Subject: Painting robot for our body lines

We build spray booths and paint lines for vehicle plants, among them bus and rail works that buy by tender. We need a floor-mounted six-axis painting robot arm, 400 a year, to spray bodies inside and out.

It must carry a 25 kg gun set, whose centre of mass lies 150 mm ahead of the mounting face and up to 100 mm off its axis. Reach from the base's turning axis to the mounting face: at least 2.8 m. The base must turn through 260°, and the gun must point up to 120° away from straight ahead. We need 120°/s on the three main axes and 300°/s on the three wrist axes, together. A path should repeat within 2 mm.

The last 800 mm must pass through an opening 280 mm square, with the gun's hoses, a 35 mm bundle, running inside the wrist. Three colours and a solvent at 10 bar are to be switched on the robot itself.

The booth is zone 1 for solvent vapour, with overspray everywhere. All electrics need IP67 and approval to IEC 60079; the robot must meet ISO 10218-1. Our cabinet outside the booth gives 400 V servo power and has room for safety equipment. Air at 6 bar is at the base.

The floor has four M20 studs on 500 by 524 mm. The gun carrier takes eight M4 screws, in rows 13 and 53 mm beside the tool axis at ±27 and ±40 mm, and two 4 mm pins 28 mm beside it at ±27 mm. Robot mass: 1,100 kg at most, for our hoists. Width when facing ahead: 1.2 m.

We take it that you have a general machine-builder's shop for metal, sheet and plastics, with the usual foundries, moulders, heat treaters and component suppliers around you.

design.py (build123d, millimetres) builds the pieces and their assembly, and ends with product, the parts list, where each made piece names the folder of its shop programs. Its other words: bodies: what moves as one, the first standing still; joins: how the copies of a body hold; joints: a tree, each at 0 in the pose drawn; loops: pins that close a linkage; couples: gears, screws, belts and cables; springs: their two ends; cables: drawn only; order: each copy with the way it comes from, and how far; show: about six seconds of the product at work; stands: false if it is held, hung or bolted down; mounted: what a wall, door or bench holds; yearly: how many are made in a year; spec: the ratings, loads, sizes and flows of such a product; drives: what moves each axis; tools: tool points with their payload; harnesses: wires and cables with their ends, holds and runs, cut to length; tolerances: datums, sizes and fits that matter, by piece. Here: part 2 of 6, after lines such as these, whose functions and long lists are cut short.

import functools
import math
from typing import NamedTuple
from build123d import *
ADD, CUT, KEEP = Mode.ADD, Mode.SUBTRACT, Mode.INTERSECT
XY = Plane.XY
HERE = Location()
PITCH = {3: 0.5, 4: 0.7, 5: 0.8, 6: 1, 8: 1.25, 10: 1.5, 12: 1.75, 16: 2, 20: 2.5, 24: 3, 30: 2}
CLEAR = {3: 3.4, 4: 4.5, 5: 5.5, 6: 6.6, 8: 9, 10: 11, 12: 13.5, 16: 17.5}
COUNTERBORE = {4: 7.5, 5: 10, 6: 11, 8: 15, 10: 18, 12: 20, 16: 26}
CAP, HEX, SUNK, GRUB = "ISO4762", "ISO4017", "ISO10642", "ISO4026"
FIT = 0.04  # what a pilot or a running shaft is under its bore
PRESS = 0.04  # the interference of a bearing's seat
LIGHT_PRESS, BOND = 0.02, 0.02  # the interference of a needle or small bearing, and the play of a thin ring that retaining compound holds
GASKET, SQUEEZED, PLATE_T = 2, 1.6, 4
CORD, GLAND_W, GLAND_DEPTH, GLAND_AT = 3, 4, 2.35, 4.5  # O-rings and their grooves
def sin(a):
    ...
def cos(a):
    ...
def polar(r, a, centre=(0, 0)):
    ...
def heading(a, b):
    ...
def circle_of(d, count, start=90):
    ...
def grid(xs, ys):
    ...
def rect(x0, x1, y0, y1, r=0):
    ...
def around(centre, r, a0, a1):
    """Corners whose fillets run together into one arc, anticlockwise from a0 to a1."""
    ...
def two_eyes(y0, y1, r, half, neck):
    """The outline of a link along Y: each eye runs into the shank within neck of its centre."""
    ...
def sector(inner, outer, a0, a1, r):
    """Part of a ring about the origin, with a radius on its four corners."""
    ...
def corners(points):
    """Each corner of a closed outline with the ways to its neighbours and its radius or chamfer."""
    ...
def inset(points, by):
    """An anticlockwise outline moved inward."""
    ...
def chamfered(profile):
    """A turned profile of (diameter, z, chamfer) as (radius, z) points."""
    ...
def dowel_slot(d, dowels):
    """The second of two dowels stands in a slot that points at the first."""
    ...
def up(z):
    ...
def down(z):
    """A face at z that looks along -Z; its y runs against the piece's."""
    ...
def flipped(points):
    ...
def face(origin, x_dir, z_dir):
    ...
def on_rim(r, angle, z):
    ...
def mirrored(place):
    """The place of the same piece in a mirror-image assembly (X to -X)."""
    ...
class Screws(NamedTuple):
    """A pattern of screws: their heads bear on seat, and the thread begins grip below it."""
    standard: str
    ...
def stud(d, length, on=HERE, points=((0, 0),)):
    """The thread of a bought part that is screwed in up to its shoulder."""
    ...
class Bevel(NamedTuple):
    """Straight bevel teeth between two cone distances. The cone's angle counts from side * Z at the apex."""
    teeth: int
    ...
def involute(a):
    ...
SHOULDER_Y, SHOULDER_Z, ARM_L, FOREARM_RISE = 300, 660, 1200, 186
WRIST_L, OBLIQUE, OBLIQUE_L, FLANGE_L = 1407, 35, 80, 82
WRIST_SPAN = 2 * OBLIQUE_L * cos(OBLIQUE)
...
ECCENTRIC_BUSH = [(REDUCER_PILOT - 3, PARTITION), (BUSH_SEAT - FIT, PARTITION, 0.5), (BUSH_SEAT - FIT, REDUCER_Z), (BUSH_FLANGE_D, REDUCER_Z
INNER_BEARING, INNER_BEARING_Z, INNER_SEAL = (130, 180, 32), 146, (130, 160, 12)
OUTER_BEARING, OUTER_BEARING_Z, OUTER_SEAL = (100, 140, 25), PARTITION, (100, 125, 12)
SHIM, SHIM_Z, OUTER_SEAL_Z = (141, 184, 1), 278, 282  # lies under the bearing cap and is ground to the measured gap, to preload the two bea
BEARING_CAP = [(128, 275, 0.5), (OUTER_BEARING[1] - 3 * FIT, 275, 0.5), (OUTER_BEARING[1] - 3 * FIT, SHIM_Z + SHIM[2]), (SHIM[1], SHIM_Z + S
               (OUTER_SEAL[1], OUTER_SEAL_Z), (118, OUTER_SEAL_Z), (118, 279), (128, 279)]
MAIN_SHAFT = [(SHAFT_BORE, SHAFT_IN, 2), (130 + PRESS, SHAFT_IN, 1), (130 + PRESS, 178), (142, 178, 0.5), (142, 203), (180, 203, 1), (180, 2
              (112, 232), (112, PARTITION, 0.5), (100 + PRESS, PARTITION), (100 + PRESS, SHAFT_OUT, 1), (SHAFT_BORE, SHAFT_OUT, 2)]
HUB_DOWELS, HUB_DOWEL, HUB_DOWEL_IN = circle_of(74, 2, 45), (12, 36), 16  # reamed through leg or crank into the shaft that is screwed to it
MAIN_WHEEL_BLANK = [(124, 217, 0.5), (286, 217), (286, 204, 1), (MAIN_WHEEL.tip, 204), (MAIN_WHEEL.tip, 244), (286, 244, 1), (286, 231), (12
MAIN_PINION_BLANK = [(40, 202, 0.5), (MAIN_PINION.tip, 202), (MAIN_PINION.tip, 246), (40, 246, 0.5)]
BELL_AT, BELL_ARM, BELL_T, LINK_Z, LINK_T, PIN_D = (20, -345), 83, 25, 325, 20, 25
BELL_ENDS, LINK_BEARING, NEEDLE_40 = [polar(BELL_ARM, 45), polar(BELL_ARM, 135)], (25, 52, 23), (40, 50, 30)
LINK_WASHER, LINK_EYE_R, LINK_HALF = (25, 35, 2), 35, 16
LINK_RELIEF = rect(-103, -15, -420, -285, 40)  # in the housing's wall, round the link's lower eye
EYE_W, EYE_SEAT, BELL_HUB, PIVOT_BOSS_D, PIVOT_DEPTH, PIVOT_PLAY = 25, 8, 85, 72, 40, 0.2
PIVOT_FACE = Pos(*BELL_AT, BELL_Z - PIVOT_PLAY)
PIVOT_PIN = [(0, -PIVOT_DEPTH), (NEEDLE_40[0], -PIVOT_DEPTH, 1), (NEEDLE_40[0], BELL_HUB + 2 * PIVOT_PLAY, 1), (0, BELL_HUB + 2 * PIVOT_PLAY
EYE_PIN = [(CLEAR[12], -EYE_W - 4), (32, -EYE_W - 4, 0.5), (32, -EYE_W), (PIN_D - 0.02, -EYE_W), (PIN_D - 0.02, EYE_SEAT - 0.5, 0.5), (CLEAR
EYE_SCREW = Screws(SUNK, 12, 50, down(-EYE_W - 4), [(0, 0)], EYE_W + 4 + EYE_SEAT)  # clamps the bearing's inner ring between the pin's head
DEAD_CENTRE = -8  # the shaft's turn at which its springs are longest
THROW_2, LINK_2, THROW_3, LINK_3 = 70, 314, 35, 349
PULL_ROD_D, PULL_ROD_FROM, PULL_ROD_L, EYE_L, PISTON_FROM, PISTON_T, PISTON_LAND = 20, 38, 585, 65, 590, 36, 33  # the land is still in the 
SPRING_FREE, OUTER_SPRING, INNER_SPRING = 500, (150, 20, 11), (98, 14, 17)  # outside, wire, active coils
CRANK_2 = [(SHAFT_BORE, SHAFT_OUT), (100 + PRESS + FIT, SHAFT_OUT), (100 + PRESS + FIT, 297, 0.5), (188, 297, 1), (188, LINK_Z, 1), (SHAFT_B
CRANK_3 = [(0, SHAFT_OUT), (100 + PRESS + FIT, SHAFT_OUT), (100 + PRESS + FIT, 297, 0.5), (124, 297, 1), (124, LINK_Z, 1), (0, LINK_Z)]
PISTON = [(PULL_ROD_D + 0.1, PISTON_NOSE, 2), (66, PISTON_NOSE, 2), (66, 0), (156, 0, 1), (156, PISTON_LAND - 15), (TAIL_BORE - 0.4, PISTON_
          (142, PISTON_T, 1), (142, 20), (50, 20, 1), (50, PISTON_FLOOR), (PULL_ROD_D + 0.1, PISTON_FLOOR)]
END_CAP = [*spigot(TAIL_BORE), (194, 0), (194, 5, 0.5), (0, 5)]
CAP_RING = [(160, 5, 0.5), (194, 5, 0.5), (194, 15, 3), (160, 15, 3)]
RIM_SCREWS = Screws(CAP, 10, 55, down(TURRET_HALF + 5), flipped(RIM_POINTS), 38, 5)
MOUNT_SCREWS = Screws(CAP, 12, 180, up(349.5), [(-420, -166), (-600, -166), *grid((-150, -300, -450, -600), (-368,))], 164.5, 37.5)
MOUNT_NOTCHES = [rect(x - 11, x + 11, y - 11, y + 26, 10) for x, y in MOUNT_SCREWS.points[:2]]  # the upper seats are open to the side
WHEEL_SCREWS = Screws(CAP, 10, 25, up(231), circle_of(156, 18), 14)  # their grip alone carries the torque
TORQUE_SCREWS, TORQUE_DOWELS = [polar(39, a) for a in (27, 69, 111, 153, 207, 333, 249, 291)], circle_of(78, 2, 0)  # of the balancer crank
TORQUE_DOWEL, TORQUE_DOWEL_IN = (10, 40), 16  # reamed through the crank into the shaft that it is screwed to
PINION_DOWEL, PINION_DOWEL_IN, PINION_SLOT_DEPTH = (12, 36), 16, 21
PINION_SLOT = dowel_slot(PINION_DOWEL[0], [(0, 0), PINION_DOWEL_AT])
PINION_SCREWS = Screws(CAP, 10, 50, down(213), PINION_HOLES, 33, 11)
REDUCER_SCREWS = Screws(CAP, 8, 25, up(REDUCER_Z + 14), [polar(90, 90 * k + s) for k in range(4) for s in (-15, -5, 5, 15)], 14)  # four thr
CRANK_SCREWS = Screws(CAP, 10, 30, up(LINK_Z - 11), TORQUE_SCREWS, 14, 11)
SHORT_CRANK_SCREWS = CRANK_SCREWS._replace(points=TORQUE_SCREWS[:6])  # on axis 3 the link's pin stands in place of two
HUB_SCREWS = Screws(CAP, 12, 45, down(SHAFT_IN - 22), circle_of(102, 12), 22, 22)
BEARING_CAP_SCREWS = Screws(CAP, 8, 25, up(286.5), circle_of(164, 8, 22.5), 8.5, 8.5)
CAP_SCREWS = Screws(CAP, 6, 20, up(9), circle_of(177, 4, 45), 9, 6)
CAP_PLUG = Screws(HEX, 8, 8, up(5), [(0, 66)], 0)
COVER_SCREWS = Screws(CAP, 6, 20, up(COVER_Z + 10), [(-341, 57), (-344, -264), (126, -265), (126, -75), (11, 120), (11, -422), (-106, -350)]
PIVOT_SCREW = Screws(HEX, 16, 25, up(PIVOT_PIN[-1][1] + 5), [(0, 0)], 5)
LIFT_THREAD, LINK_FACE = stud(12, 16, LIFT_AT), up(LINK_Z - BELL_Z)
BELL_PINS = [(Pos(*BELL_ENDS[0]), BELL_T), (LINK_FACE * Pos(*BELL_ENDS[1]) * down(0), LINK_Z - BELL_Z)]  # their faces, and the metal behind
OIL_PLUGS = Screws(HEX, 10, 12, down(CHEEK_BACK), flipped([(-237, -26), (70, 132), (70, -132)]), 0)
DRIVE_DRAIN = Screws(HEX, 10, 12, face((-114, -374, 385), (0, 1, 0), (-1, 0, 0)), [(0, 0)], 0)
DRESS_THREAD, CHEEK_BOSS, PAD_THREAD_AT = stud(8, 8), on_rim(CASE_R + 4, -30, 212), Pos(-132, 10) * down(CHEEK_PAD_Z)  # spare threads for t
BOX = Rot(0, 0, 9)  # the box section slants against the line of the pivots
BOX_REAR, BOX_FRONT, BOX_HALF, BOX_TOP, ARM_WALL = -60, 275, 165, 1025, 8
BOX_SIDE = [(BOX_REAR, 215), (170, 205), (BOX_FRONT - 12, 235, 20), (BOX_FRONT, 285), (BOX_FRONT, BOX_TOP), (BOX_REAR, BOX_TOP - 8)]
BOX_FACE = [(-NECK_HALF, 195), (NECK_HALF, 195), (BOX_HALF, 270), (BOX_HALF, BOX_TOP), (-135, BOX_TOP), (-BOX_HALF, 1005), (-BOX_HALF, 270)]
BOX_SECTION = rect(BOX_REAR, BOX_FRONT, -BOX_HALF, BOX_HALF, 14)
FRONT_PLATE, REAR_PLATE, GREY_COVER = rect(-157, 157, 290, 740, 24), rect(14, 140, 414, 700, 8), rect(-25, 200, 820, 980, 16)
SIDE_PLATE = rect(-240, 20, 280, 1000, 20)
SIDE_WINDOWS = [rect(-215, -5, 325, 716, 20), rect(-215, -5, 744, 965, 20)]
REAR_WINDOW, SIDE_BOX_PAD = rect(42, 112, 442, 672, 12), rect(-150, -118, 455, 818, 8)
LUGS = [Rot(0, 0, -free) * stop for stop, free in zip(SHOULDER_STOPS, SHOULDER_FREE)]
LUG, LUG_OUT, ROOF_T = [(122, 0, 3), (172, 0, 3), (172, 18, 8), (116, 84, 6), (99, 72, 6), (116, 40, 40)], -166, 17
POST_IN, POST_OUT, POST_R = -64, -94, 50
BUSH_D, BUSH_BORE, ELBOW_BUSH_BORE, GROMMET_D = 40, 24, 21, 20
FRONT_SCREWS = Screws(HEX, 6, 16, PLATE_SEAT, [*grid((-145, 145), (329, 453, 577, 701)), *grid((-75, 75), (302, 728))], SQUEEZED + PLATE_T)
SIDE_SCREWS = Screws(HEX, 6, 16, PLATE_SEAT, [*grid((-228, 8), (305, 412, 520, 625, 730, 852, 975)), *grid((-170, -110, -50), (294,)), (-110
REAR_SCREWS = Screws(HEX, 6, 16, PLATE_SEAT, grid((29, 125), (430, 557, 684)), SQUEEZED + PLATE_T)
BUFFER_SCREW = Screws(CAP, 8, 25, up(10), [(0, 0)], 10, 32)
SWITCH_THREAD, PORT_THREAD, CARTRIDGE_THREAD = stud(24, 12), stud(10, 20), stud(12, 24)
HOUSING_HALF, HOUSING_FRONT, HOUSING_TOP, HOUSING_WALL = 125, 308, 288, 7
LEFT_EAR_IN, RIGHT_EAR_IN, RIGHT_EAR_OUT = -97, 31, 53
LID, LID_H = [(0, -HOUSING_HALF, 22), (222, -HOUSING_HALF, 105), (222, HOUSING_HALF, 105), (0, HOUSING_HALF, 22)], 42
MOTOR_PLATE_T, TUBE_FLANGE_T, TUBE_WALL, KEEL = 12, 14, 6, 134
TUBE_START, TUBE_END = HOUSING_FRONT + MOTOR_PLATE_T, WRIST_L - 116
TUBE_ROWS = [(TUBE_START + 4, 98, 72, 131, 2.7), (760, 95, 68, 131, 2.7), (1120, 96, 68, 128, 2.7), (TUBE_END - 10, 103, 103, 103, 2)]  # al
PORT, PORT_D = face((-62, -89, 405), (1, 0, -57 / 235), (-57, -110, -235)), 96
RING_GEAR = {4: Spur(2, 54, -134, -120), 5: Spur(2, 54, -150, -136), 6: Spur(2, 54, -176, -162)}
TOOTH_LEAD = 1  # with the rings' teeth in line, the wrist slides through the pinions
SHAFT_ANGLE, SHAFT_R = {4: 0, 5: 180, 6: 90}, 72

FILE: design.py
SHAFT_AT = {axis: polar(SHAFT_R, a) for axis, a in SHAFT_ANGLE.items()}
GEARHEAD_RATIO, GEARHEAD_L, GEARHEAD_PILOT, GEARHEAD_SHAFT = 12, 68, 50, 16
SHAFT_D, SHAFT_WALL, SHAFT_FROM, SHAFT_TO = 20, 3, 366, WRIST_L - 225
COUPLING_FROM, COUPLING_OD = 325, 24.8  # it floats 3 off the gearhead's shoulder, and the shaft's bearing passes over it
SPLINE_TEETH, SPLINE_BORE, SPLINE_PLAY = 14, 14, 0.02  # DIN 5480, 16 x 1 x 14; its flanks are drawn straight
COUPLING = [(SPLINE_BORE, COUPLING_FROM, 1.5), (COUPLING_OD, COUPLING_FROM, 0.5), (COUPLING_OD, SHAFT_FROM + 16, 0.5), (SHAFT_D + 0.1, SHAFT_FROM + 16, 0.5), (SHAFT_D + 0.1, SHAFT_FROM), (SPLINE_BORE, SHAFT_FROM)]
BULKHEAD, BULKHEAD_T, BULKHEAD_HUB = WRIST_L - 191, 14, 34  # carries the pinions' second bearings and shuts their grease room
SHAFT_BEARING, SHAFT_BEARING_Z, SLEEVE_SEAL, SLEEVE_END = (25, 42, 9), -201, (60, 72, 8), -201
HOSE_TUBE, HOSE_TUBE_END, PORT_BUSH, PORT_BUSH_Z = (48, 54), WRIST_L - 204, (54, PORT_D - 14, 14), -18  # keeps the gun's hoses off the shafts
NEEDLE_15 = (15, 21, 12)

FLANGE_SCREWS = Screws(HEX, 8, 40, up(TUBE_START + TUBE_FLANGE_T), [(s * x, y) for s in (-1, 1) for x, y in ((34, -88), (104, -60), (112, 60), (106, 112))], MOTOR_PLATE_T + TUBE_FLANGE_T)
GEARHEAD_SCREWS = Screws(CAP, 5, 16, up(TUBE_START - 5.5), circle_of(65, 4, 45), 6.5, 5.5)
WRIST_MOTOR_SCREWS = Screws(CAP, 5, 16, up(WRIST_MOTOR.flange_t), circle_of(WRIST_MOTOR.circle, 4, 45), WRIST_MOTOR.flange_t)
WRIST_MOTOR_FACE = up(HOUSING_FRONT - GEARHEAD_L) * Rot(0, 180, 0)
NOZZLE_THREAD, ELBOW_NOZZLE = stud(6, 9), Pos(0, -40) * down(HOUSING_FRONT)
ELBOW_OUTLET = face((-66, 130, -28), (0, 0, 1), (0, 1, 0))  # inside, on the floor behind the motors
LID_SCREWS = Screws(CAP, 6, 20, up(10), grid((32, 130), (-115, 115)), 10, 40)
ELBOW_CAP_SCREWS = Screws(SUNK, 4, 12, down(-130), circle_of(76, 4, 70), 4)

WRIST_D, WRIST_BORE, BEVEL_TIP, BEVEL_ROOT = 176, 52, 0.9, -1.15
BEVEL_ROOT_R, CROWN_ROOT_R = 0.55, 0.75
BEVEL_SHIM = 0.5  # behind each bevel pinion and idler; ground to the thickness that gives its mesh 0.03 of play
BEND_SHIM, TWIST_SHIM, IDLER_SHIM, OUTPUT_SHIM = ((bore + 0.3, bore + 6, BEVEL_SHIM) for bore in (80, 60, 100, 70))
BEND_FACE, TWIST_FACE = (59, 70), (40, 50)  # cone distances; the bend teeth fill the room outside the idler bearing, the twist teeth that between it and the wrist's bore
BEND_PINION, BEND_CROWN = Bevel(BEND_TEETH, 45, *BEND_FACE, 0, -1, 0), Bevel(CROWN_TEETH, 100, *BEND_FACE, 0, 1, 0.5, 0.03)
TWIST_PINION, TWIST_CROWN = Bevel(28, 45, *TWIST_FACE, 0, -1, 0), Bevel(39, 100, *TWIST_FACE, 0, 1, 0.5)
TWIST_MOUTH = (WRIST_BORE, -30.5)  # where the twist pinions' toes meet their bore
CROWN_ROOM_Z = -17  # the floor of the bend crown's room in the inner housing
IDLER_CONE, COUPLING_CONE = Bevel(48, 55, 65, 73, OBLIQUE_L, -1, 0.25), Bevel(60, 55, 85, 94, OBLIQUE_L, -1, 0.25)
WRIST_BEARING, IDLER_BEARING, FLANGE_BEARING = (130, 146, 8), (100, 116, 8), (70, 86, 8)
SPIGOT_D = WRIST_BEARING[1] + BOND - FIT
BEND_BEARING, TWIST_BEARING, NEEDLE_80, NEEDLE_60 = (80, 100, 10), (60, 75, 7), (80, 88, 20), (60, 68, 20)
WRIST_FLANGE = [(114, -116, 0.5), (208, -116, 1), (208, -88, 4), (146 + BOND, -88, 0.5), (146 + BOND, -96), (140, -96), (140, -103), (114, -103)]
COLLAR = [(140, -88, 0.5), (180, -88, 0.5), (180, -79, 2), (140, -79, 0.5)]
ROLL_GEAR = [(88 + FIT, -134, 0.5), (RING_GEAR[4].tip, -134, TOOTH_LEAD), (RING_GEAR[4].tip, -120), (100, -120), (100, -102), (136, -102), (136, -96), (130 - BOND, -96), (130 - BOND, -88, 0.5),
             (100 - FIT, -88), (100 - FIT, -84, 0.5), (93, -84), (93, -90), (84, -90), (84, -114), (88 + FIT, -114)]
BEND_SLEEVE = [(68 - LIGHT_PRESS, -160, 0.5), (78 - FIT, -160, 0.5), (78 - FIT, -135.9), (80, -135.9, 0.5), (80, BEVEL_SHIM - 74), (86, BEVEL_SHIM - 74), (86, -56), BEND_PINION.heel, BEND_PINION.toe,
               (76.6, -46), (75 - PRESS / 2, -46, 0.3), (75 - PRESS / 2, -53), (70, -53), (70, -55), (64, -55), (64, -140), (68 - LIGHT_PRESS, -140)]
TWIST_SLEEVE = [(WRIST_BORE, SLEEVE_END, 1.5), (60, SLEEVE_END, 1), (60, BEVEL_SHIM - 46), (65, BEVEL_SHIM - 46), (65, -38.5), TWIST_PINION.heel, TWIST_PINION.toe, TWIST_MOUTH]
BEND_RING = [(78, -160, 0.5), (96, -160, 0.5), (96, -150), (RING_GEAR[5].tip, -150, TOOTH_LEAD), (RING_GEAR[5].tip, -136), (87, -136), (87, -134.2), (81, -134.2), (81, -136), (78, -136, 0.5)]  # its collar keeps the needle cage in
TWIST_RING = [(60 + FIT, -186, 0.5), (80, -186, 0.5), (80, -176), (RING_GEAR[6].tip, -176, TOOTH_LEAD), (RING_GEAR[6].tip, -162), (60 + FIT, -162, 0.5)]
DRIVE_PIN, BEND_PIN_AT, TWIST_PIN_AT = (6, 12), (34.5, -155), (26.3, -181)
RING_PIN_HOLE = DRIVE_PIN[0] - LIGHT_PRESS  # the pins are pressed into the ring gears, so that they cannot work out, and fit the sleeves closely
HUB_TOP = [(135, 8), (130 - BOND, 8), (130 - BOND, 14, 0.5), (109, 14, 0.5), (109, 4), (116 + BOND, 4)]
BEND_HUB = [(116 + BOND, BEND_CROWN.toe[1], 0.3), BEND_CROWN.heel, (BEND_CROWN.heel[0], 7), *HUB_TOP]
PLAIN_HUB = [(116 + BOND, -4, 0.5), (135, -4, 0.5), *HUB_TOP]
IDLER = [TWIST_CROWN.toe, TWIST_CROWN.heel, (100 - BOND, -4.5), (100 - BOND, 4 + BEVEL_SHIM), (105, 4 + BEVEL_SHIM), (105, 27.5), IDLER_CONE.heel, IDLER_CONE.toe,
         (92, 32), (92, 2), (TWIST_CROWN.toe[0], -1)]
COUPLING_D = COUPLING_CONE.heel[0]
COUPLING_RING = [(146 + BOND, 5, 0.5), (WRIST_D, 5, 0.3), (WRIST_D, 13, 0.3), (COUPLING_D, 13), COUPLING_CONE.heel, COUPLING_CONE.toe, (140.6, 32), (140.6, 16), (146 + BOND, 16)]
OUTPUT_GEAR = [(WRIST_BORE, -64, 0.5), (70 - BOND, -64, 0.5), (70 - BOND, BEVEL_SHIM - 58), (TWIST_PINION.heel[0], BEVEL_SHIM - 58), TWIST_PINION.heel, TWIST_PINION.toe, TWIST_MOUTH]
NOSE_D, NOSE_Z = 116, -66
NOSE_RING = [(80, -70, 0.5), (NOSE_D, -70, 1), (NOSE_D, NOSE_Z), (80, NOSE_Z, 0.5)]
TOOL_FLANGE = [(WRIST_BORE, -FLANGE_L, 0.3), (114, -FLANGE_L, 1), (114, -71, 0.5), (75, -71), (75, NOSE_Z), (70, NOSE_Z), (70, -64, 0.5), (WRIST_BORE, -64, 0.5)]
BELLY_AT, BELLY_D, BELLY_WALL, HALF_BORE = (-8, 0), 178, 5, 126
HALF_JOINT, HALF_DOWELS, HALF_DOWEL = up(WRIST_SPAN / 2), grid((4,), (-66, 66)), (6, 16)
SKIRT_SEAL, SKIRT_Z = (round(COUPLING_D, 1), 165, 4), 14
# The liner runs from bush to bush in an S of radius 105 when the wrist is straight, and in one arc of radius 82 at full bend; its smooth cuffs turn and slide in the greased bushes
LINER, LINER_IN, LINER_R, LINER_ARC, LINER_AT = (40, 44), 56, 95, 24, (-23, 0)  # bore and outside; radius and half angle of the length that the guide carries
LINER_RUN, LINER_MOUTH = LINER[1] + 0.5, -33.5
LINER_BUSH = [(LINER_RUN, -63, 2), (WRIST_BORE - 0.1, -63, 0.5), (WRIST_BORE - 0.1, LINER_MOUTH), *((LINER_RUN + flare, LINER_MOUTH - back) for flare, back in ((6, 0), (4.2, 0.6), (2.8, 2), (1.4, 5), (0.4, 9), (0, 13)))]
GUIDE_R, GUIDE_T, GUIDE_ARMS = 28, 4, rect(-32, -20, -70, 70, 3)  # holds the liner off the idlers' teeth
ADAPTER, ADAPTER_T, ADAPTER_WINDOW = rect(-62.5, 62.5, -62.5, 62.5, 2), 15, [(-6, -31, 5.5), (31, -31, 31), (31, 31, 31), (-6, 31, 5.5)]

WRIST_SCREWS = Screws(CAP, 6, 35, up(-92), circle_of(193, 8, 22.5), 24, 4)
WRIST_DOWELS = [polar(95, 45), polar(95, 270)]
COLLAR_SCREWS = Screws(CAP, 4, 12, up(-83.5), circle_of(162, 6, 15), 4.5, 4.5)
ROLL_SCREWS = Screws(CAP, 5, 35, up(-61), [polar(57.5, s * a) for s in (1, -1) for a in (65, 90, 115)], 27)
COUPLING_SCREWS = Screws(CAP, 4, 12, up(8.8), circle_of(166, 8, 22.5), 3.8, 4.2)
WEB_SCREWS = Screws(CAP, 4, 14, up(22), [polar(59, s * a) for a in (20, 60, 100, 150) for s in (1, -1)], 8)  # the last two take a ball-end driver, 15 degrees off
NOSE_SCREWS = Screws(SUNK, 4, 10, down(-70), circle_of(101, 6, 30), 4)
TOOL_FLANGE_SCREWS = Screws(CAP, 4, 20, down(-77.5), circle_of(61.5, 8, 22.5), 13.5, 4.5)
ADAPTER_SCREWS = Screws(CAP, 6, 16, down(-FLANGE_L - 8), [polar(50, a) for a in range(0, 360, 30) if a % 180 != 90], 8, 7)
ADAPTER_DOWEL, GUN_HOLES, GUN_PINS, GUN_PIN = (0, 50), grid((-13, -53), (-40, -27, 27, 40)), grid((-28,), (-27, 27)), (4, 16)
ADAPTER_HOLES = [ADAPTER_DOWEL, *flipped([ADAPTER_DOWEL])]  # it fits either way up
SPLICE_SCREW = Screws(CAP, 6, 20, up(9), [(0, 0)], 9, 30)
SPLICES = [HALF_JOINT * face((x, y, 0), (1, 0, 0), (0, sin(slant), -cos(slant))) for x, y, slant in ((-12, 70, 46), (-40, -72, -35))]  # two screws from each half draw the joint shut
OTHER_HALF = down(WRIST_SPAN)
GREASE_PLUG, GREASE_BOSS_D = Screws(HEX, 6, 8, HERE, [(0, 0)], 0), 15
TUBE_PLUGS, INNER_PLUGS = [on_rim(105, a, TUBE_END - 9) for a in (-10, 190)], [on_rim(WRIST_D / 2, a, -54) for a in (-5, 125)]
BELLY_PLUG = Pos(*BELLY_AT) * on_rim(BELLY_D / 2 + 2, 160, 45)
LINER_END = Pos(LINER_AT[0] + LINER_R, 0, WRIST_SPAN / 2) * Rot(0, -LINER_ARC, 0) * Pos(-LINER_R, 0)

# ---------------------------------------------------------------- zero marks: two dots meet across each joint where its turn count is set
MARK_D, MARK_DEPTH = 2.5, 1
ZERO_MARKS = {"Foot": [Pos(0, TURRET_FRONT + 5, FOOT_H)], "Turret": [on_rim(TURRET_FRONT, 90, TURRET_LOW + 22)],
              "Left cheek": [mirrored(LUGS[0] * Pos(176, 9) * down(CHEEK_BACK))], "Vertical arm": [LUGS[0] * Pos(0, 9) * on_rim(LUG[1][0], 0, LUG_OUT + 6), ELBOW * Pos(0, -66) * down(POST_OUT)],
              "Elbow housing": [on_rim(58, 270, LEFT_EAR_IN - 6)], "Wrist collar": [on_rim(90, 270, -84)],
              "Inner wrist housing": [on_rim(WRIST_D / 2, 270, -75), SLANT * on_rim(WRIST_D / 2, 180, 0)], "Middle wrist half": [on_rim(WRIST_D / 2, 180, 22)],
              "Nose ring": [on_rim(NOSE_D / 2, 270, NOSE_Z - 1.6)], "Tool flange": [on_rim(57, 270, -76)]}

# ---------------------------------------------------------------- gaskets of the purged rooms (rim, openings, screws)
FLOOR_GASKET = (FLOOR_PLATE, [inset(FLOOR_PLATE, 24)], FLOOR_SCREWS)
CONNECTOR_GASKET = (CONNECTOR_PLATE, [CONNECTOR_WINDOW], CONNECTOR_SCREWS)
MOTOR_COVER_GASKET = (MOTOR_COVER, [rect(-146, 146, -338, -130, 44)], MOTOR_COVER_SCREWS)
DRIVE_COVER_GASKET = (COVER, [inset(COVER, COVER_RIM)], COVER_SCREWS)
FRONT_GASKET = (FRONT_PLATE, [inset(FRONT_PLATE, 24)], FRONT_SCREWS)
SIDE_GASKET = (SIDE_PLATE, SIDE_WINDOWS, SIDE_SCREWS)
REAR_GASKET = (REAR_PLATE, [REAR_WINDOW], REAR_SCREWS)
ELBOW_LID_GASKET = (LID, [inset(LID, 19)], LID_SCREWS)


# ---------------------------------------------------------------- features; each works on the part that is being built
def outline(points, on=HERE):
    """A sketch through corners (x, y, radius)."""
    marks = []
    for at, back, ahead, r in corners(points):
        half = math.acos(max(-1, min(1, back.dot(ahead)))) / 2
        reach = r / math.tan(half)
        marks.append((at + back * reach, at + (back + ahead).normalized() * (r / math.sin(half) - r) if r else None, at + ahead * reach))
    with BuildSketch(Plane(on)) as sketch:
        with BuildLine():
            for (start, middle, end), following in zip(marks, marks[1:] + marks[:1]):
                if middle is not None:
                    ThreePointArc(start, middle, end)
                if (following[0] - end).length > 1e-4:
                    Line(end, following[0])
        make_face()
    return sketch.sketch


def round_sketch(d, on):
    with BuildSketch(Plane(on)) as sketch:
        Circle(d / 2)
    return sketch.sketch


def slab(points, z0, z1, on=HERE, mode=ADD, draft=0, edge=0):
    """An outline extruded from z0 to z1, with draft toward z1 and a radius on the edge there."""
    with BuildPart() as block:
        extrude(outline(points, up(z0)) if z1 > z0 else outline([(p[0], -p[1], *p[2:]) for p in points], down(z0)), abs(z1 - z0), taper=draft)
        if edge:
            fillet(block.faces().sort_by(Axis.Z)[-1 if z1 > z0 else 0].edges(), edge)
    add(on * block.part, mode=mode)


def blend(sketches, mode=ADD, ruled=True):
    with BuildPart() as lofted:
        loft(sketches, ruled=ruled)
    add(lofted.part, mode=mode)


def crown(rows, radii, on=HERE, mode=ADD):
    """A hood lofted through (outline, z) rows, with a radius on each edge above the first."""
    with BuildPart() as hood:
        loft([outline(points, up(z)) for points, z in rows], ruled=True)
        for (_, z), r in zip(rows[1:], radii):
            fillet([e for e in hood.edges() if abs((e @ 0).Z - z) < 1e-3 and abs((e @ 1).Z - z) < 1e-3], r)
    add(on * hood.part, mode=mode)


def rounds(d, z0, z1, at=((0, 0),), on=HERE, mode=ADD):
    """Bosses, or with CUT holes, along the Z of on."""
    add([on * Pos(*p[:2], min(z0, z1)) * Solid.make_cylinder(d / 2, abs(z1 - z0)) for p in at], mode=mode)


def turned(profile, places=(HERE,), mode=ADD):
    with BuildPart() as body:
        revolve(outline(chamfered(profile), Plane.XZ.location), Axis.Z)
    add([place * body.part for place in places], mode=mode)


def seat(d, mouth, floor, at=((0, 0),), on=HERE, lead=0.8):
    """Bores with a lead-in at the mouth."""
    inward = math.copysign(lead, floor - mouth)
    turned([(0, mouth), (d + 2 * lead, mouth), (d, mouth + inward), (d, floor), (0, floor)], [on * Pos(*p) for p in at], CUT)


def clearance(screws, *frames):
    d, low = CLEAR[screws.d], -screws.grip - 0.5
    if screws.standard == SUNK:
        head = 2.24 * screws.d
        top = [(d, (d - head) / 2), (head + 0.6, 0.3), (0, 0.3)]
    elif screws.sunk:
        top = [(d, 0), (COUNTERBORE[screws.d], 0), (COUNTERBORE[screws.d], screws.sunk), (0, screws.sunk)]
    else:
        top = [(d, 0), (0, 0)]
    turned([(0, low), (d, low), *top], screws.places(*frames), CUT)


def tapped(screws, *frames, through=0):
    """Threads, blind with the drill's run-out, or through so much metal."""
    d, top, end = screws.d, -screws.grip + 0.2, -screws.thread_end
    core, floor = round(d - PITCH[d], 1), end - 2 * PITCH[d]
    low = [(d, -screws.grip - through), (0, -screws.grip - through)] if through else [(d, end), (core, end), (core, floor), (0, floor)]
    turned([(0, top), (d, top), *low], screws.places(*frames), CUT)


def spur_teeth(gear):
    """Cuts the gaps, leaving a tooth on +Y."""
    m, z = gear.module, gear.teeth
    pitch, root = m * z / 2, m * (z / 2 - 1.25)
    base = pitch * cos(20)
    half = lambda r: math.degrees((math.pi * m / 2 + gear.backlash) / (2 * pitch) - involute(20) + involute(math.degrees(math.acos(min(1, base / r)))))
    radii = (max(root, base), pitch, pitch + 1.05 * m)
    with BuildPart() as gap:
        with BuildSketch(XY.offset(gear.z0)):
            with BuildLine():
                for s in (1, -1):
                    ThreePointArc(*(polar(r, s * half(r)) for r in radii))
                    if base > root:
                        Line(polar(root, s * half(base)), polar(base, s * half(base)))
                for r in (root, radii[-1]):
                    ThreePointArc(polar(r, half(r)), (r, 0), polar(r, -half(r)))
            make_face()
        extrude(amount=gear.z1 - gear.z0)
    add([Rot(0, 0, 90 + (k + 0.5) * 360 / z) * gap.part for k in range(z)], mode=CUT)


def bevel_section(gear, distance):
    """The plane across a gap on +X: x across the gap, y up the tooth."""
    d, z = gear.point(distance, 0)
    return face((d / 2, 0, z), (0, -gear.side, 0), (sin(gear.cone), 0, gear.side * cos(gear.cone)))


def bevel_teeth(gear):
    shape = [*gear.flank(), *((-w, n) for w, n in reversed(gear.flank()))]
    root = BEVEL_ROOT_R if gear.cone < 90 else CROWN_ROOT_R
    with BuildPart() as gap:
        loft([outline([(w * r / gear.outer, n * r / gear.outer, root * (n == shape[0][1])) for w, n in shape], bevel_section(gear, r)) for r in (gear.inner - 2, gear.outer + 6)], ruled=True)
    add([Rot(0, 0, a) * gap.part for a in gear.gaps()], mode=CUT)


def keyway(width, reach, z0, z1, mode=CUT):
    slab(rect(-width / 2, width / 2, 0, reach), z0, z1, mode=mode)


def spline(root, tip, play=0):
    """The section of the gearhead's shaft between two diameters, with flanks at 30 degrees."""
    half = lambda d: math.degrees((1.64 + play - (d - GEARHEAD_SHAFT + 1.1) * math.tan(math.radians(30))) / d)
    return [polar(d / 2, 360 * k / SPLINE_TEETH + s * half(d)) for k in range(SPLINE_TEETH) for d, s in ((root, -1), (tip, -1), (tip, 1), (root, 1))]


def hexagon(across, z0, z1, on=HERE, mode=ADD):
    slab(circle_of(across / cos(30), 6, 0), z0, z1, on, mode)

def stop_block(buffers, inward, outward):
    """The outline of a block between the seats of two buffers."""
    first, second = ([tuple((seat * Pos(x, 0)).position)[:2] for x in (-inward, outward)] for seat in buffers)
    return [(*p, 3) for p in (*first, *second[::-1])]


def zero_marks(piece):
    for mark in ZERO_MARKS[piece]:
        rounds(MARK_D, -MARK_DEPTH, 1, on=mark, mode=CUT)


def oval(z, half, above, below, fullness):
    """A section of the forearm."""
    with BuildSketch(XY.offset(z)) as sketch:
        with BuildLine():
            reach = lambda a: (abs(cos(a)) ** fullness + abs(sin(a)) ** fullness) ** (-1 / fullness)
            Spline(*[(half * reach(a) * cos(a), (below - above) / 2 + (above + below) / 2 * reach(a) * sin(a)) for a in range(45, 405, 15)], periodic=True)
        make_face()
    return sketch.sketch


def forearm_loft(wall, z0, z1, mode):
    """Sections at even steps, eased from row to row."""
    sections = []
    for k in range(33):
        z = z0 + (z1 - z0) * k / 32
        a, b = next((pair for pair in zip(TUBE_ROWS, TUBE_ROWS[1:]) if z <= pair[1][0]), TUBE_ROWS[-2:])
        t = min(max((z - a[0]) / (b[0] - a[0]), 0), 1)
        half, above, below, fullness = (u + (v - u) * t * t * (3 - 2 * t) for u, v in zip(a[1:], b[1:]))
        sections.append(oval(z, half - wall, above - wall, below - wall, fullness))
    blend(sections, mode, ruled=False)


# ---------------------------------------------------------------- foot and turret. A casting's function takes the stock that is left for the mill.
def foot_casting(stock=0):
    with BuildPart() as foot:
        slab(SOLE, PAD_H, SOLE_H, draft=3, edge=8)
        slab(rect(-FOOT_BOX, FOOT_BOX, FOOT_REAR + 2, -200, 20), PAD_H, FOOT_BOX_H, draft=2, edge=6)
        turned([(0, SOLE_H - 10), (DRUM_D - 4, SOLE_H - 10), (DRUM_D - 10, FOOT_H - 22), (DRUM_D - 50, FOOT_H), (266, FOOT_H), (260, FOOT_SEAT), (259, FOOT_SEAT + stock), (0, FOOT_SEAT + stock)])
        turned([(0, 0), (572, 0), (562, FOOT_ROOF, 20), (256, FOOT_ROOF), (250, FOOT_ROOF - 3), (249, FOOT_ROOF - 3 - stock), (0, FOOT_ROOF - 3 - stock)], mode=CUT)
        slab(rect(-136, 136, FOOT_REAR + 20, -200, 12), 0, 76, mode=CUT, draft=2, edge=6)  # cable channel
        rounds(580, PAD_H, PAD_H + 7)  # floor of the purged room
        slab(inset(FLOOR_PLATE, -10), -18, FLOOR_Z - PAD_H, FLOOR_FACE)
        slab(inset(FLOOR_PLATE, -3), stock, FLOOR_Z, FLOOR_FACE, CUT)
        slab(inset(FLOOR_PLATE, 24), -19, FLOOR_Z, FLOOR_FACE, CUT)
        blend([outline(inset(CONNECTOR_PLATE, by), CONNECTOR_FACE * up(z)) for by, z in CONNECTOR_PAD])
        slab(CONNECTOR_PLATE, -1, stock, CONNECTOR_FACE)
        slab(CONNECTOR_WINDOW, -24, 5, CONNECTOR_FACE, CUT)
        turned([(0, -stock), (61, -stock), (62, 0), (64, PAD_H + 1), (0, PAD_H + 1)], [Pos(*p) for p in ANCHORS])
        turned([(0, SOLE_H - 1), (52, SOLE_H - 1), (51, SOLE_H + 2), (49, SOLE_H + 3), (48, SOLE_H + 3 + stock), (0, SOLE_H + 3 + stock)], [Pos(*p) for p in ANCHORS])
        slab(stop_block(SLEW_BUFFERS, 37, 37), FOOT_ROOF + 2, SLEW_STOP_Z + 35)
        rounds(TUBE_D - 2 * stock, FOOT_ROOF - 10, FOOT_SEAT + 10, mode=CUT)
    return foot.part


def make_foot():
    with BuildPart() as foot:
        add(foot_casting())
        seat(SLEW_PILOT, FOOT_SEAT, 157)
        rounds(ANCHOR_D, 0, SOLE_H + 3, ANCHORS, mode=CUT)
        clearance(SLEW_OUTPUT_SCREWS)
        tapped(CONNECTOR_SCREWS)
        tapped(FLOOR_SCREWS, FLOOR_FACE)
        tapped(POST_THREAD, FOOT_POST)
        tapped(EARTH_BAR_SCREWS)
        tapped(SLEW_BUFFER_SCREWS, *SLEW_BUFFERS)
        tapped(SWITCH_THREAD, BASE_OUTLET, through=16)
        rounds(GROMMET_D, -16, 0, on=BASE_GROMMET, mode=CUT)
        zero_marks("Foot")
    return foot.part


def make_connector_plate():
    with BuildPart() as plate:
        slab(CONNECTOR_PLATE, 0, CONNECTOR_T)
        slab(POWER_CUTOUT, 0, CONNECTOR_T, Pos(*POWER_AT), CUT)
        rounds(CLEAR[6], 0, CONNECTOR_T, CONNECTOR_SCREWS.points, mode=CUT)
        rounds(25.2, 0, CONNECTOR_T, [SIGNAL_AT], mode=CUT)
        rounds(12.2, 0, CONNECTOR_T, [INTERLOCK_AT], mode=CUT)
        rounds(16.2, 0, CONNECTOR_T, [AIR_AT, PURGE_AT], mode=CUT)
        tapped(SOCKET_SCREWS, through=CONNECTOR_T)
        tapped(EARTH_THREAD, PLATE_EARTH, through=CONNECTOR_T)
    return plate.part


def make_connector_gasket():
    return gasket(*CONNECTOR_GASKET)


def make_floor_plate():
    with BuildPart() as plate:
        slab(FLOOR_PLATE, SQUEEZED, SQUEEZED + PLATE_T)
        clearance(FLOOR_SCREWS)
    return plate.part


def make_floor_gasket():
    return gasket(*FLOOR_GASKET)


def make_conduit_flange():
    """Sits on the conduit; it is screwed to the booth's wall on site."""
    outside, bore, thickness = CONDUIT_FLANGE
    with BuildPart() as flange:
        rounds(outside, 0, thickness)
        rounds(bore, 0, thickness, mode=CUT)
        rounds(CLEAR[10], 0, thickness, CONDUIT_FLANGE_HOLES, mode=CUT)
    return flange.part


def make_cable_tube():
    with BuildPart() as tube:
        turned(CABLE_TUBE)
    return tube.part


def turret_casting(stock=0):
    side = Plane.YZ.location
    with BuildPart() as turret:
        slab(TURRET_SIDE, -TURRET_HALF - stock, TURRET_HALF + stock, side)
        turned([(0, TURRET_TOP - 5), (222, TURRET_TOP - 5), (212, LID_Z), (212, LID_Z + stock + 1), (0, LID_Z + stock + 1)])
        rounds(220, LID_Z + stock, LID_Z + 10, mode=CUT)
        rounds(SLEW_FLANGE_D, TURRET_LOW - stock, TURRET_LOW + 10)
        slab(MOTOR_COVER, TURRET_TOP - 5, HATCH_Z + stock)
        rounds(36, -10, 0, on=TURRET_PLUG.seat)
        slab(TURRET_RIB, 5 - TURRET_HALF, TURRET_HALF - 5, side)
        for at in TURRET_POCKETS:
            slab(rect(-7, 7, -16, 16, 5), 6 - TURRET_FRONT, -TURRET_FRONT - 1, Plane.XZ.location * Pos(*at), CUT)
        room = [(y, max(z, TURRET_LOW + 20), r + 4) for y, z, r in inset(TURRET_SIDE, TURRET_WALL)]
        slab(room, -165, 165, side, CUT)
        slab(rect(-170, 170, TURRET_REAR + 5, TURRET_FRONT - 5), DECK_LOW + 4, DECK_Z - 3)  # the deck parts the oil room from the purged room
        rounds(TUBE_SEAL[1] + 20, DECK_LOW, DECK_Z)
        slab(rect(-76, 76, -76, 76, 12), DECK_LOW - DECK_Z, stock, SLEW_MOTOR)
        for s in (1, -1):
            rounds(28, s * 150, s * 170, MOUNT_SCREWS.points[:2], RIGHT)
        rounds(9, DECK_Z - 5, DECK_Z, MEASURING_HOLES, Pos(MEASURING_AT.position.X, MEASURING_AT.position.Y))
        slab(rect(-146, 146, -336, -119, 36), TURRET_TOP - 30, HATCH_Z + 10, mode=CUT)
        for s in (1, -1):
            slab(rect(-330, 100, 318, 462, 20), s * (TURRET_HALF + 5), s * (TURRET_HALF - 8), side, CUT)
        rounds(WINDOW_D, -200, 200, [WINDOW_AT], RIGHT, CUT)
        rounds(SLEW_CASE_D - 2 * stock, TURRET_LOW - 5, TURRET_LOW + 25, mode=CUT)
        rounds(LID_BORE - 2 * stock, LID_Z - 20, LID_Z + 5, mode=CUT)
        rounds(176, TURRET_TOP - 30, LID_Z - 20, mode=CUT)
        rounds(BIG_MOTOR.pilot - 2 * stock, -20, 5, on=SLEW_MOTOR, mode=CUT)
        rounds(TUBE_D + 8, DECK_LOW, DECK_Z, mode=CUT)
    return turret.part


def make_turret():
    with BuildPart() as turret:
        add(turret_casting())
        seat(SLEW_CASE_D, TURRET_LOW, TURRET_LOW + 5)
        seat(LID_BORE, LID_Z, LID_Z - 5)
        seat(TUBE_SEAL[1], DECK_LOW, DECK_LOW + TUBE_SEAL[2])
        tapped(DECK_PLUGS, through=DECK_T)
        tapped(SLEW_FILLER, through=DECK_T)
        tapped(SLEW_DRAIN, through=17)
        zero_marks("Turret")
        tapped(SLEW_CASE_SCREWS)
        tapped(MOTOR_SCREWS, SLEW_MOTOR, through=18)
        tapped(TURRET_LID_SCREWS, up(LID_Z))
        tapped(MOTOR_COVER_SCREWS, through=17)
        tapped(TURRET_PLUG, through=19)
        tapped(DECK_THREADS)
        tapped(POST_THREAD, TURRET_POST, through=DECK_T)
        rounds(9, -200, 200, TURRET_VENTS, Plane.YZ.location, CUT)
        tapped(ROOF_PLUGS, through=TURRET_WALL)
        rounds(12, -200, 200, MOUNT_SCREWS.points[2:], RIGHT, CUT)
        for s in (1, -1):
            tapped(stud(12, 18, RIGHT * (up if s > 0 else down)(s * TURRET_HALF), [(x, s * y) for x, y in MOUNT_SCREWS.points[:2]]))
            rounds(16, s * TURRET_HALF, s * (TURRET_HALF - 12), DRIVE_DOWELS, RIGHT, CUT)
    return turret.part


def make_turret_lid():
    with BuildPart() as lid:
        turned(TURRET_LID)
        clearance(TURRET_LID_SCREWS)
    return lid.part


def motor_cover_casting():
    low, top = HATCH_Z + SQUEEZED, HATCH_Z + MOTOR_COVER_H
    roof = rect(-136, 136, -322, -150, 36)
    with BuildPart() as cover:
        slab(MOTOR_COVER, low, HATCH_Z + 13, draft=2, edge=3)
        crown([(inset(MOTOR_COVER, 5), low + 2), (roof, top)], [30])
        crown([(rect(-144, 144, -338, -130, 44), low - 4), (inset(roof, 6), top - 5)], [25], mode=CUT)
    return cover.part


def make_motor_cover():
    with BuildPart() as cover:
        add(motor_cover_casting())
        clearance(MOTOR_COVER_SCREWS)
    return cover.part


def gasket(rim, openings, screws):
    with BuildPart() as sheet:
        slab(rim, 0, GASKET)
        for opening in openings:
            slab(opening, 0, GASKET, mode=CUT)
        rounds(CLEAR[screws.d], 0, GASKET, screws.points, mode=CUT)
    return sheet.part


def make_motor_cover_gasket():
    return gasket(*MOTOR_COVER_GASKET)


def make_slew_wheel():
    with BuildPart() as wheel:
        turned(SLEW_WHEEL_BLANK)
        clearance(SLEW_WHEEL_SCREWS)
        spur_teeth(SLEW_WHEEL)
    return wheel.part


def make_slew_pinion():
    with BuildPart() as pinion:
        turned(SLEW_PINION_BLANK)
        keyway(*SLEW_KEYWAY, 279, 324)
        tapped(PINION_GRUB, through=17)
        spur_teeth(SLEW_PINION)
    return pinion.part


# ---------------------------------------------------------------- drives of axes 2 and 3
def cheek_casting(stock=0):
    with BuildPart() as cheek:
        slab(CHEEK, CASE_JOINT + stock, CHEEK_BACK)
        rounds(44, TURRET_HALF - stock, CHEEK_BACK + 1, MOUNT_SCREWS.points[2:3])
        rounds(WINDOW_RING + 17, TURRET_HALF - stock, CHEEK_BACK + 1, [WINDOW_AT])
        turned([(0, BOSS_Z), (BOSS_D - 4, BOSS_Z, 4), (BOSS_D, TURRET_HALF - 8), (BOSS_D, TURRET_HALF + 5), (0, TURRET_HALF + 5)])
        rounds(BOSS_D - 12, BOSS_Z - stock, BOSS_Z + 1)  # faced, as the arm turns close by
        rounds(36, -25, 0, on=LIFT_AT)
        rounds(24, -10, 0, on=CHEEK_BOSS)
        slab(CHEEK_PAD, CHEEK_BACK + 1, CHEEK_PAD_Z, edge=5)
        slab(GEAR_ROOM, CASE_JOINT + 5, CHEEK_FLOOR, mode=CUT, edge=4)
        slab(SKIRT_POCKET, CASE_JOINT + 5, CHEEK_FLOOR, mode=CUT, edge=4)
        rounds(WINDOW_D, 170, 240, [WINDOW_AT], mode=CUT)
        rounds(INNER_SEAL[1] - 2 * stock, BOSS_Z - stock, CHEEK_FLOOR, mode=CUT)
        rounds(INNER_BEARING[1] - PRESS - 2 * stock, INNER_BEARING_Z + stock, CHEEK_FLOOR, mode=CUT)
    return cheek.part


@functools.cache
def make_right_cheek():
    with BuildPart() as cheek:
        add(cheek_casting())
        seat(INNER_BEARING[1] - PRESS, CHEEK_FLOOR, CHEEK_FLOOR - 5)
        seat(INNER_SEAL[1], BOSS_Z, BOSS_Z + 5)
        turned(rect(WINDOW_RING + CORD - GLAND_W, WINDOW_RING + CORD + GLAND_W, 0, GLAND_DEPTH), [Pos(*WINDOW_AT, TURRET_HALF)], CUT)
        clearance(RIM_SCREWS)
        rounds(CLEAR[12], TURRET_HALF, CASE_JOINT, MOUNT_SCREWS.points[2:3], mode=CUT)
        rounds(8, CASE_JOINT - 12, CASE_JOINT, CASE_DOWELS[:1], mode=CUT)
        slab(dowel_slot(8, CASE_DOWELS), CASE_JOINT - 12, CASE_JOINT, mode=CUT)
        tapped(OIL_PLUGS, through=CHEEK_FLOOR - CHEEK_BACK)
        tapped(LIFT_THREAD)
        tapped(DRESS_THREAD, CHEEK_BOSS, PAD_THREAD_AT)
    return cheek.part


def shoulder_stop_block():
    with BuildPart() as block:
        slab(stop_block(SHOULDER_BUFFERS[::-1], 46, 29), BOSS_Z + 2, CHEEK_BACK + 1)
    return block.part


def make_left_cheek():
    with BuildPart() as cheek:
        mirror(make_right_cheek(), Plane.YZ)
        mirror(shoulder_stop_block(), Plane.YZ)
        tapped(BUFFER_SCREW, *map(mirrored, SHOULDER_BUFFERS))
        zero_marks("Left cheek")
    return cheek.part


def drive_housing_casting(stock=0):
    across = Plane.YZ.location
    with BuildPart() as room:  # motor, crank and linkage
        slab(inset(COVER, COVER_RIM), COVER_Z + 10, CASE_OUT, edge=5)
        slab(LINK_RELIEF, LINK_Z - 6, LINK_Z + 34)
        slab(rect(-400, SPRING_SEAT + 20, -400, -163, 8), 200, 385, mode=CUT)
        rounds(BUSH_FLANGE_D + 7, CASE_OUT, COVER_Z, on=ECCENTRIC_AT)
        slab([(86, 262), (140, 262), (140, 326)], 135, 440, Plane.XZ.location, CUT)
        rounds(SHIM[1] + 2, 200, SHIM_Z + stock, mode=CUT)
        rounds(200, 200, REDUCER_Z + stock, [MOTOR_AT], mode=CUT)
        rounds(PIVOT_BOSS_D, -60, stock, on=PIVOT_FACE, mode=CUT)
    with BuildPart() as flank:
        blend([outline(inset(DOME, by), up(z)) for by, z in DOME_BLEND])
        slab(inset(GEAR_CASE, 15), CASE_OUT, COVER_Z, mode=KEEP)
    with BuildPart() as housing:
        slab(COVER, COVER_Z + stock, PARTITION + 2, edge=6)
        slab([(88, 244), (150, 244), (150, 318)], 150, 440, Plane.XZ.location, CUT)
        slab(GEAR_CASE, CASE_JOINT - stock, CASE_OUT + 6, edge=14)
        turned([(0, CASE_OUT), (340, CASE_OUT), (340, CASE_OUT + 5.5), (272, CASE_OUT + 16), (2 * LOBE_R + 6, CASE_OUT + 26), (2 * LOBE_R - 2, CASE_OUT + 46), (0, CASE_OUT + 46)], [Pos(*LOBE_AT)])
        add(flank.part)
        turned(LOBE_RIB, [Pos(*polar(LOBE_R - 5, a, LOBE_AT)) for a in LOBE_RIBS])
        turned(LOBE_BOSS, [Pos(*polar(LOBE_R + 8, a, LOBE_AT)) for a in LOBE_RIBS])
        turned(COVER_BOSS, [Pos(*polar(5, a, p)) for p, a in zip(COVER_SCREWS.points, (135, 225))])
        slab([(y, z - stock * (z == TURRET_HALF), *r) for y, z, *r in TAIL], TAIL_FRONT, TAIL_END - stock, across)
        blend([outline([(-385, 240), (-200, 240), (-200, 385, 40), (-385, 385, 65)], across * up(TAIL_FRONT)), outline([(-385, 240), (-200, 240), (-200, 350, 40), (-385, 350, 65)], across * up(-105))])
        add(room.part, mode=CUT)
        slab(rect(-188, -90, -348, -270, 10), CASE_OUT, 332, mode=CUT, edge=8)
        slab(GEAR_ROOM, CASE_JOINT - 5, PARTITION, mode=CUT, edge=3)
        slab(SKIRT_POCKET, CASE_JOINT - 5, PARTITION, mode=CUT, edge=3)
        rounds(18, PARTITION - 3, PARTITION + 1, REDUCER_SCREWS.points, Pos(*MOTOR_AT))  # keep these threads out of the oil
        slab(TAIL_ROOM, TAIL_END + TAIL_BORE_L + TAIL_RAMP, SPRING_SEAT, across, CUT, edge=5)
        for pocket in TAIL_POCKETS:
            slab(*pocket, across, CUT)
        turned([(0, -TAIL_BORE_L), (TAIL_BORE, -TAIL_BORE_L), (TAIL_BORE + 9, -TAIL_BORE_L - TAIL_RAMP), (0, -TAIL_BORE_L - TAIL_RAMP)], [TAIL_FACE], CUT)
        rounds(TAIL_BORE - 2 * stock, -120, 5, on=TAIL_FACE, mode=CUT)
        rounds(52, SPRING_SEAT, -90, [(SPRING_Y - 3, SPRING_Z + 6)], across, CUT)
        rounds(WINDOW_D, 220, 275, [WINDOW_AT], mode=CUT)
        rounds(OUTER_BEARING[1] - 2 * stock, 240, 300, mode=CUT)
        rounds(BUSH_SEAT - 2 * stock, CASE_JOINT - 5, 280, on=ECCENTRIC_AT, mode=CUT)
    return housing.part


@functools.cache
def make_right_drive_housing():
    with BuildPart() as housing:
        add(drive_housing_casting())
        seat(OUTER_BEARING[1], PARTITION, PARTITION + 5)
        tapped(BEARING_CAP_SCREWS)
        tapped(NOZZLE_THREAD, DRIVE_NOZZLE)
        seat(TAIL_BORE, 0, -5, on=TAIL_FACE)
        clearance(MOUNT_SCREWS)
        for notch in MOUNT_NOTCHES:
            slab(notch, 0, MOUNT_SCREWS.sunk, MOUNT_SCREWS.seat, CUT)
        tapped(RIM_SCREWS)
        tapped(COVER_SCREWS)
        tapped(DRIVE_DRAIN, through=COVER_RIM)
        tapped(CAP_SCREWS, TAIL_FACE)
        tapped(REDUCER_SCREWS, Pos(*MOTOR_AT))
        seat(NEEDLE_40[0] - 1.5 * PRESS, 0, -PIVOT_DEPTH, on=PIVOT_FACE)
        tapped(POST_THREAD, LOBE_POST)
        rounds(9, PARTITION, CASE_OUT, SKIRT_VENTS, mode=CUT)
        rounds(8, CASE_JOINT, CASE_JOINT + 14, CASE_DOWELS, mode=CUT)
        rounds(16, TURRET_HALF, TURRET_HALF + 15, DRIVE_DOWELS[:1], mode=CUT)
        slab(dowel_slot(16, DRIVE_DOWELS), TURRET_HALF, TURRET_HALF + 15, mode=CUT)
    return housing.part


def striker():
    with BuildPart() as lug:
        slab(STRIKER, SLEW_STOP_Z - SLEW_BUFFER[1] / 2, SHOULDER_Z + TAIL[0][0] + 2, LEFT.inverse())
    return lug.part


def make_left_drive_housing():
    with BuildPart() as housing:
        mirror(make_right_drive_housing(), Plane.YZ)
        add(striker())
    return housing.part


def drive_cover_casting():
    low = COVER_Z + SQUEEZED
    with BuildPart() as cover:
        slab(COVER, low, COVER_Z + 10, draft=2, edge=2)
        slab(inset(PANEL, 6), low + 2, PANEL_Z, draft=5, edge=9)
        slab(PANEL_PAD, PANEL_Z - 8, PANEL_Z + 3, draft=20, edge=5)
        crown([(inset(DOME, 8), low + 2), (inset(DOME, 16), DOME_SHOULDER_Z), (DOME_TOP, DOME_Z)], [30, 25])
        slab(inset(PANEL, COVER_RIM), low - 4, PANEL_Z - 6, mode=CUT, draft=5, edge=4)
        slab(inset(PANEL_PAD, 12), PANEL_Z - 7, PANEL_Z - 3, mode=CUT, draft=20)
        crown([(inset(DOME, COVER_RIM), low - 4), (inset(DOME, 22), DOME_SHOULDER_Z - 3), (inset(DOME_TOP, 2), DOME_Z - 6)], [24, 19], mode=CUT)
    return cover.part


@functools.cache
def make_right_drive_cover():
    with BuildPart() as cover:
        add(drive_cover_casting())
        clearance(COVER_SCREWS)
    return cover.part


def make_left_drive_cover():
    with BuildPart() as cover:
        mirror(make_right_drive_cover(), Plane.YZ)
    return cover.part


def make_drive_cover_gasket():
    return gasket(*DRIVE_COVER_GASKET)


def make_main_shaft():
    with BuildPart() as shaft:
        turned(MAIN_SHAFT)
        tapped(HUB_SCREWS)
        rounds(HUB_DOWEL[0], SHAFT_IN, SHAFT_IN + HUB_DOWEL_IN, HUB_DOWELS, mode=CUT)
        tapped(CRANK_SCREWS)
        rounds(TORQUE_DOWEL[0], SHAFT_OUT - TORQUE_DOWEL_IN, SHAFT_OUT, TORQUE_DOWELS, mode=CUT)
        tapped(WHEEL_SCREWS, through=14)
    return shaft.part

def make_main_wheel():
    with BuildPart() as wheel:
        turned(MAIN_WHEEL_BLANK)
        clearance(WHEEL_SCREWS)
        spur_teeth(MAIN_WHEEL)
    return wheel.part


def make_main_pinion():
    with BuildPart() as pinion:
        turned(MAIN_PINION_BLANK)
        clearance(PINION_SCREWS)
        slab(PINION_SLOT, MAIN_PINION.z1 - PINION_SLOT_DEPTH, MAIN_PINION.z1, mode=CUT)
        spur_teeth(MAIN_PINION)
    return pinion.part


def eye_pin_seat(on, thickness):
    seat(PIN_D, 0, EYE_SEAT, on=on, lead=0.3)
    tapped(EYE_SCREW, on, through=thickness - EYE_SEAT)


def balancer_crank(profile, throw, screws):
    with BuildPart() as crank:
        turned(profile)
        clearance(screws)
        rounds(TORQUE_DOWEL[0], SHAFT_OUT, LINK_Z, TORQUE_DOWELS, mode=CUT)
        eye_pin_seat(Pos(0, -throw) * down(LINK_Z), LINK_Z - SHAFT_OUT + 3)
    return crank.part


def make_shoulder_balancer_crank():
    return balancer_crank(CRANK_2, THROW_2, CRANK_SCREWS)


def make_elbow_balancer_crank():
    return balancer_crank(CRANK_3, THROW_3, SHORT_CRANK_SCREWS)


def balancer_link(length):
    with BuildPart() as link:
        slab(two_eyes(-length, 0, LINK_EYE_R, LINK_HALF, 70), 0, LINK_T)
        seat(LINK_BEARING[1] - LIGHT_PRESS, LINK_T, 0, [(0, 0), (0, -length)])
    return link.part


def make_shoulder_balancer_link():
    return balancer_link(LINK_2)


def make_elbow_balancer_link():
    return balancer_link(LINK_3)


def bell_crank_casting(stock=0):
    with BuildPart() as crank:
        slab([*around((0, 0), 25, 225, 315), *around(BELL_ENDS[0], 25, -45, 90), *around(BELL_ENDS[1], 25, 90, 225)], -stock, BELL_T)
        rounds(68, -stock, BELL_HUB + stock)
        rounds(46, -10, stock, BELL_ENDS[1:], LINK_FACE)
        rounds(NEEDLE_40[1] - LIGHT_PRESS - 2 * stock, -10, BELL_HUB + 10, mode=CUT)
    return crank.part


@functools.cache
def make_right_bell_crank():
    with BuildPart() as crank:
        add(bell_crank_casting())
        seat(NEEDLE_40[1] - LIGHT_PRESS, 0, 5)
        seat(NEEDLE_40[1] - LIGHT_PRESS, BELL_HUB, BELL_HUB - 5)
        for pin in BELL_PINS:
            eye_pin_seat(*pin)
    return crank.part


def make_left_bell_crank():
    with BuildPart() as crank:
        mirror(make_right_bell_crank(), Plane.YZ)
    return crank.part


def make_bell_crank_pin():
    with BuildPart() as pin:
        turned(PIVOT_PIN)
        tapped(PIVOT_SCREW)
    return pin.part


def make_eye_pin():
    with BuildPart() as pin:
        turned(EYE_PIN)
        clearance(EYE_SCREW)
    return pin.part


def flat_ring(size):
    with BuildPart() as ring:
        rounds(size[1], 0, size[2])
        rounds(size[0], 0, size[2], mode=CUT)
    return ring.part


def make_preload_shim(stock=0):
    with BuildPart() as shim:
        add(flat_ring((*SHIM[:2], SHIM[2] + stock)))
        rounds(CLEAR[8], 0, 2, BEARING_CAP_SCREWS.points, mode=CUT)
    return shim.part


def make_bearing_cap():
    with BuildPart() as cap:
        turned(BEARING_CAP)
        clearance(BEARING_CAP_SCREWS)
    return cap.part


def make_eccentric_bush():
    with BuildPart() as bush:
        turned(ECCENTRIC_BUSH)
        seat(REDUCER_PILOT, BUSH_TOP, PARTITION, [(0, -ECCENTRIC)], lead=0.5)
        rounds(6, REDUCER_Z, BUSH_TOP, ECCENTRIC_HOLES, mode=CUT)  # for a pin spanner
        for slot in BUSH_SLOTS:
            slab(sector(*BUSH_SLOT, (BUSH_SLOT[1] - BUSH_SLOT[0]) / 2), REDUCER_Z, BUSH_TOP, slot, CUT)
    return bush.part


def make_pull_rod():
    with BuildPart() as rod:
        rounds(PULL_ROD_D, 0, PULL_ROD_L)  # M20 x 1.5 for the eye, M20 for the piston's nuts
    return rod.part


def make_spring_piston():
    with BuildPart() as piston:
        turned(PISTON)
    return piston.part


def balancer(shaft_angle, throw, link):
    """Where the linkage stands: crank pin, link's lower pin, rod's pin, piston, and the bell crank's turn."""
    pin = polar(throw, shaft_angle - 90)
    span = math.dist(BELL_AT, pin)
    link_arm = heading(BELL_AT, pin) + math.degrees(math.acos((span ** 2 + BELL_ARM ** 2 - link ** 2) / (2 * span * BELL_ARM)))
    eye = polar(BELL_ARM, link_arm - 90, BELL_AT)
    piston = (eye[0] - math.sqrt((PISTON_FROM + PISTON_LAND) ** 2 - (eye[1] - SPRING_Y) ** 2), SPRING_Y)
    return pin, polar(BELL_ARM, link_arm, BELL_AT), eye, piston, link_arm - 135


SHAFT_TURN = {2: DEAD_CENTRE + LEAN, 3: DEAD_CENTRE - 90 - DIP}
BALANCER = {2: balancer(SHAFT_TURN[2], THROW_2, LINK_2), 3: balancer(SHAFT_TURN[3], THROW_3, LINK_3)}
SPRING_FITTED = {(axis, size): round(SPRING_SEAT - piston[0] - PISTON_LAND - size[0] / 2 * abs(sin(heading(eye, piston))), 2)
                 for axis, (_, _, eye, piston, _) in BALANCER.items() for size in (OUTER_SPRING, INNER_SPRING)}


def make_spring(size, axis):
    outside, wire, _ = size
    with BuildPart() as spring:
        turned([(outside - 2 * wire, 0), (outside, 0), (outside, SPRING_FITTED[axis, size]), (outside - 2 * wire, SPRING_FITTED[axis, size])])
    return spring.part


def make_end_cap():
    with BuildPart() as cap:
        turned(END_CAP)
        clearance(CAP_SCREWS)
        tapped(CAP_PLUG, through=15)
    return cap.part


def make_cap_ring():
    with BuildPart() as ring:
        turned(CAP_RING)
        clearance(CAP_SCREWS)
    return ring.part


# ---------------------------------------------------------------- vertical arm
def box_section(wall):
    """The arm's box, or with a wall the room in it."""
    with BuildPart() as box:
        slab(inset(BOX_SIDE, wall), -200, 200)
        slab(inset(BOX_FACE, wall), -100, 300, face((0, 0, 0), (0, 0, 1), (-1, 0, 0)) * up(-200), KEEP)
        slab(inset(BOX_SECTION, wall), -1100, 0, Plane.XZ.location, KEEP)
        scoop = [(BOX_FRONT + 2, 815 - 3 * wall), (300, 815 - 3 * wall), (300, 1040), (243 - wall, 1040), (243 - wall, 900 - wall, 40)]
        with BuildPart(mode=CUT):
            slab(scoop, -70, 70)
            slab(rect(243 - wall, 400, -52 - wall, 52 + wall, 24 + wall), -1100, 0, Plane.XZ.location, KEEP)
    return BOX * box.part
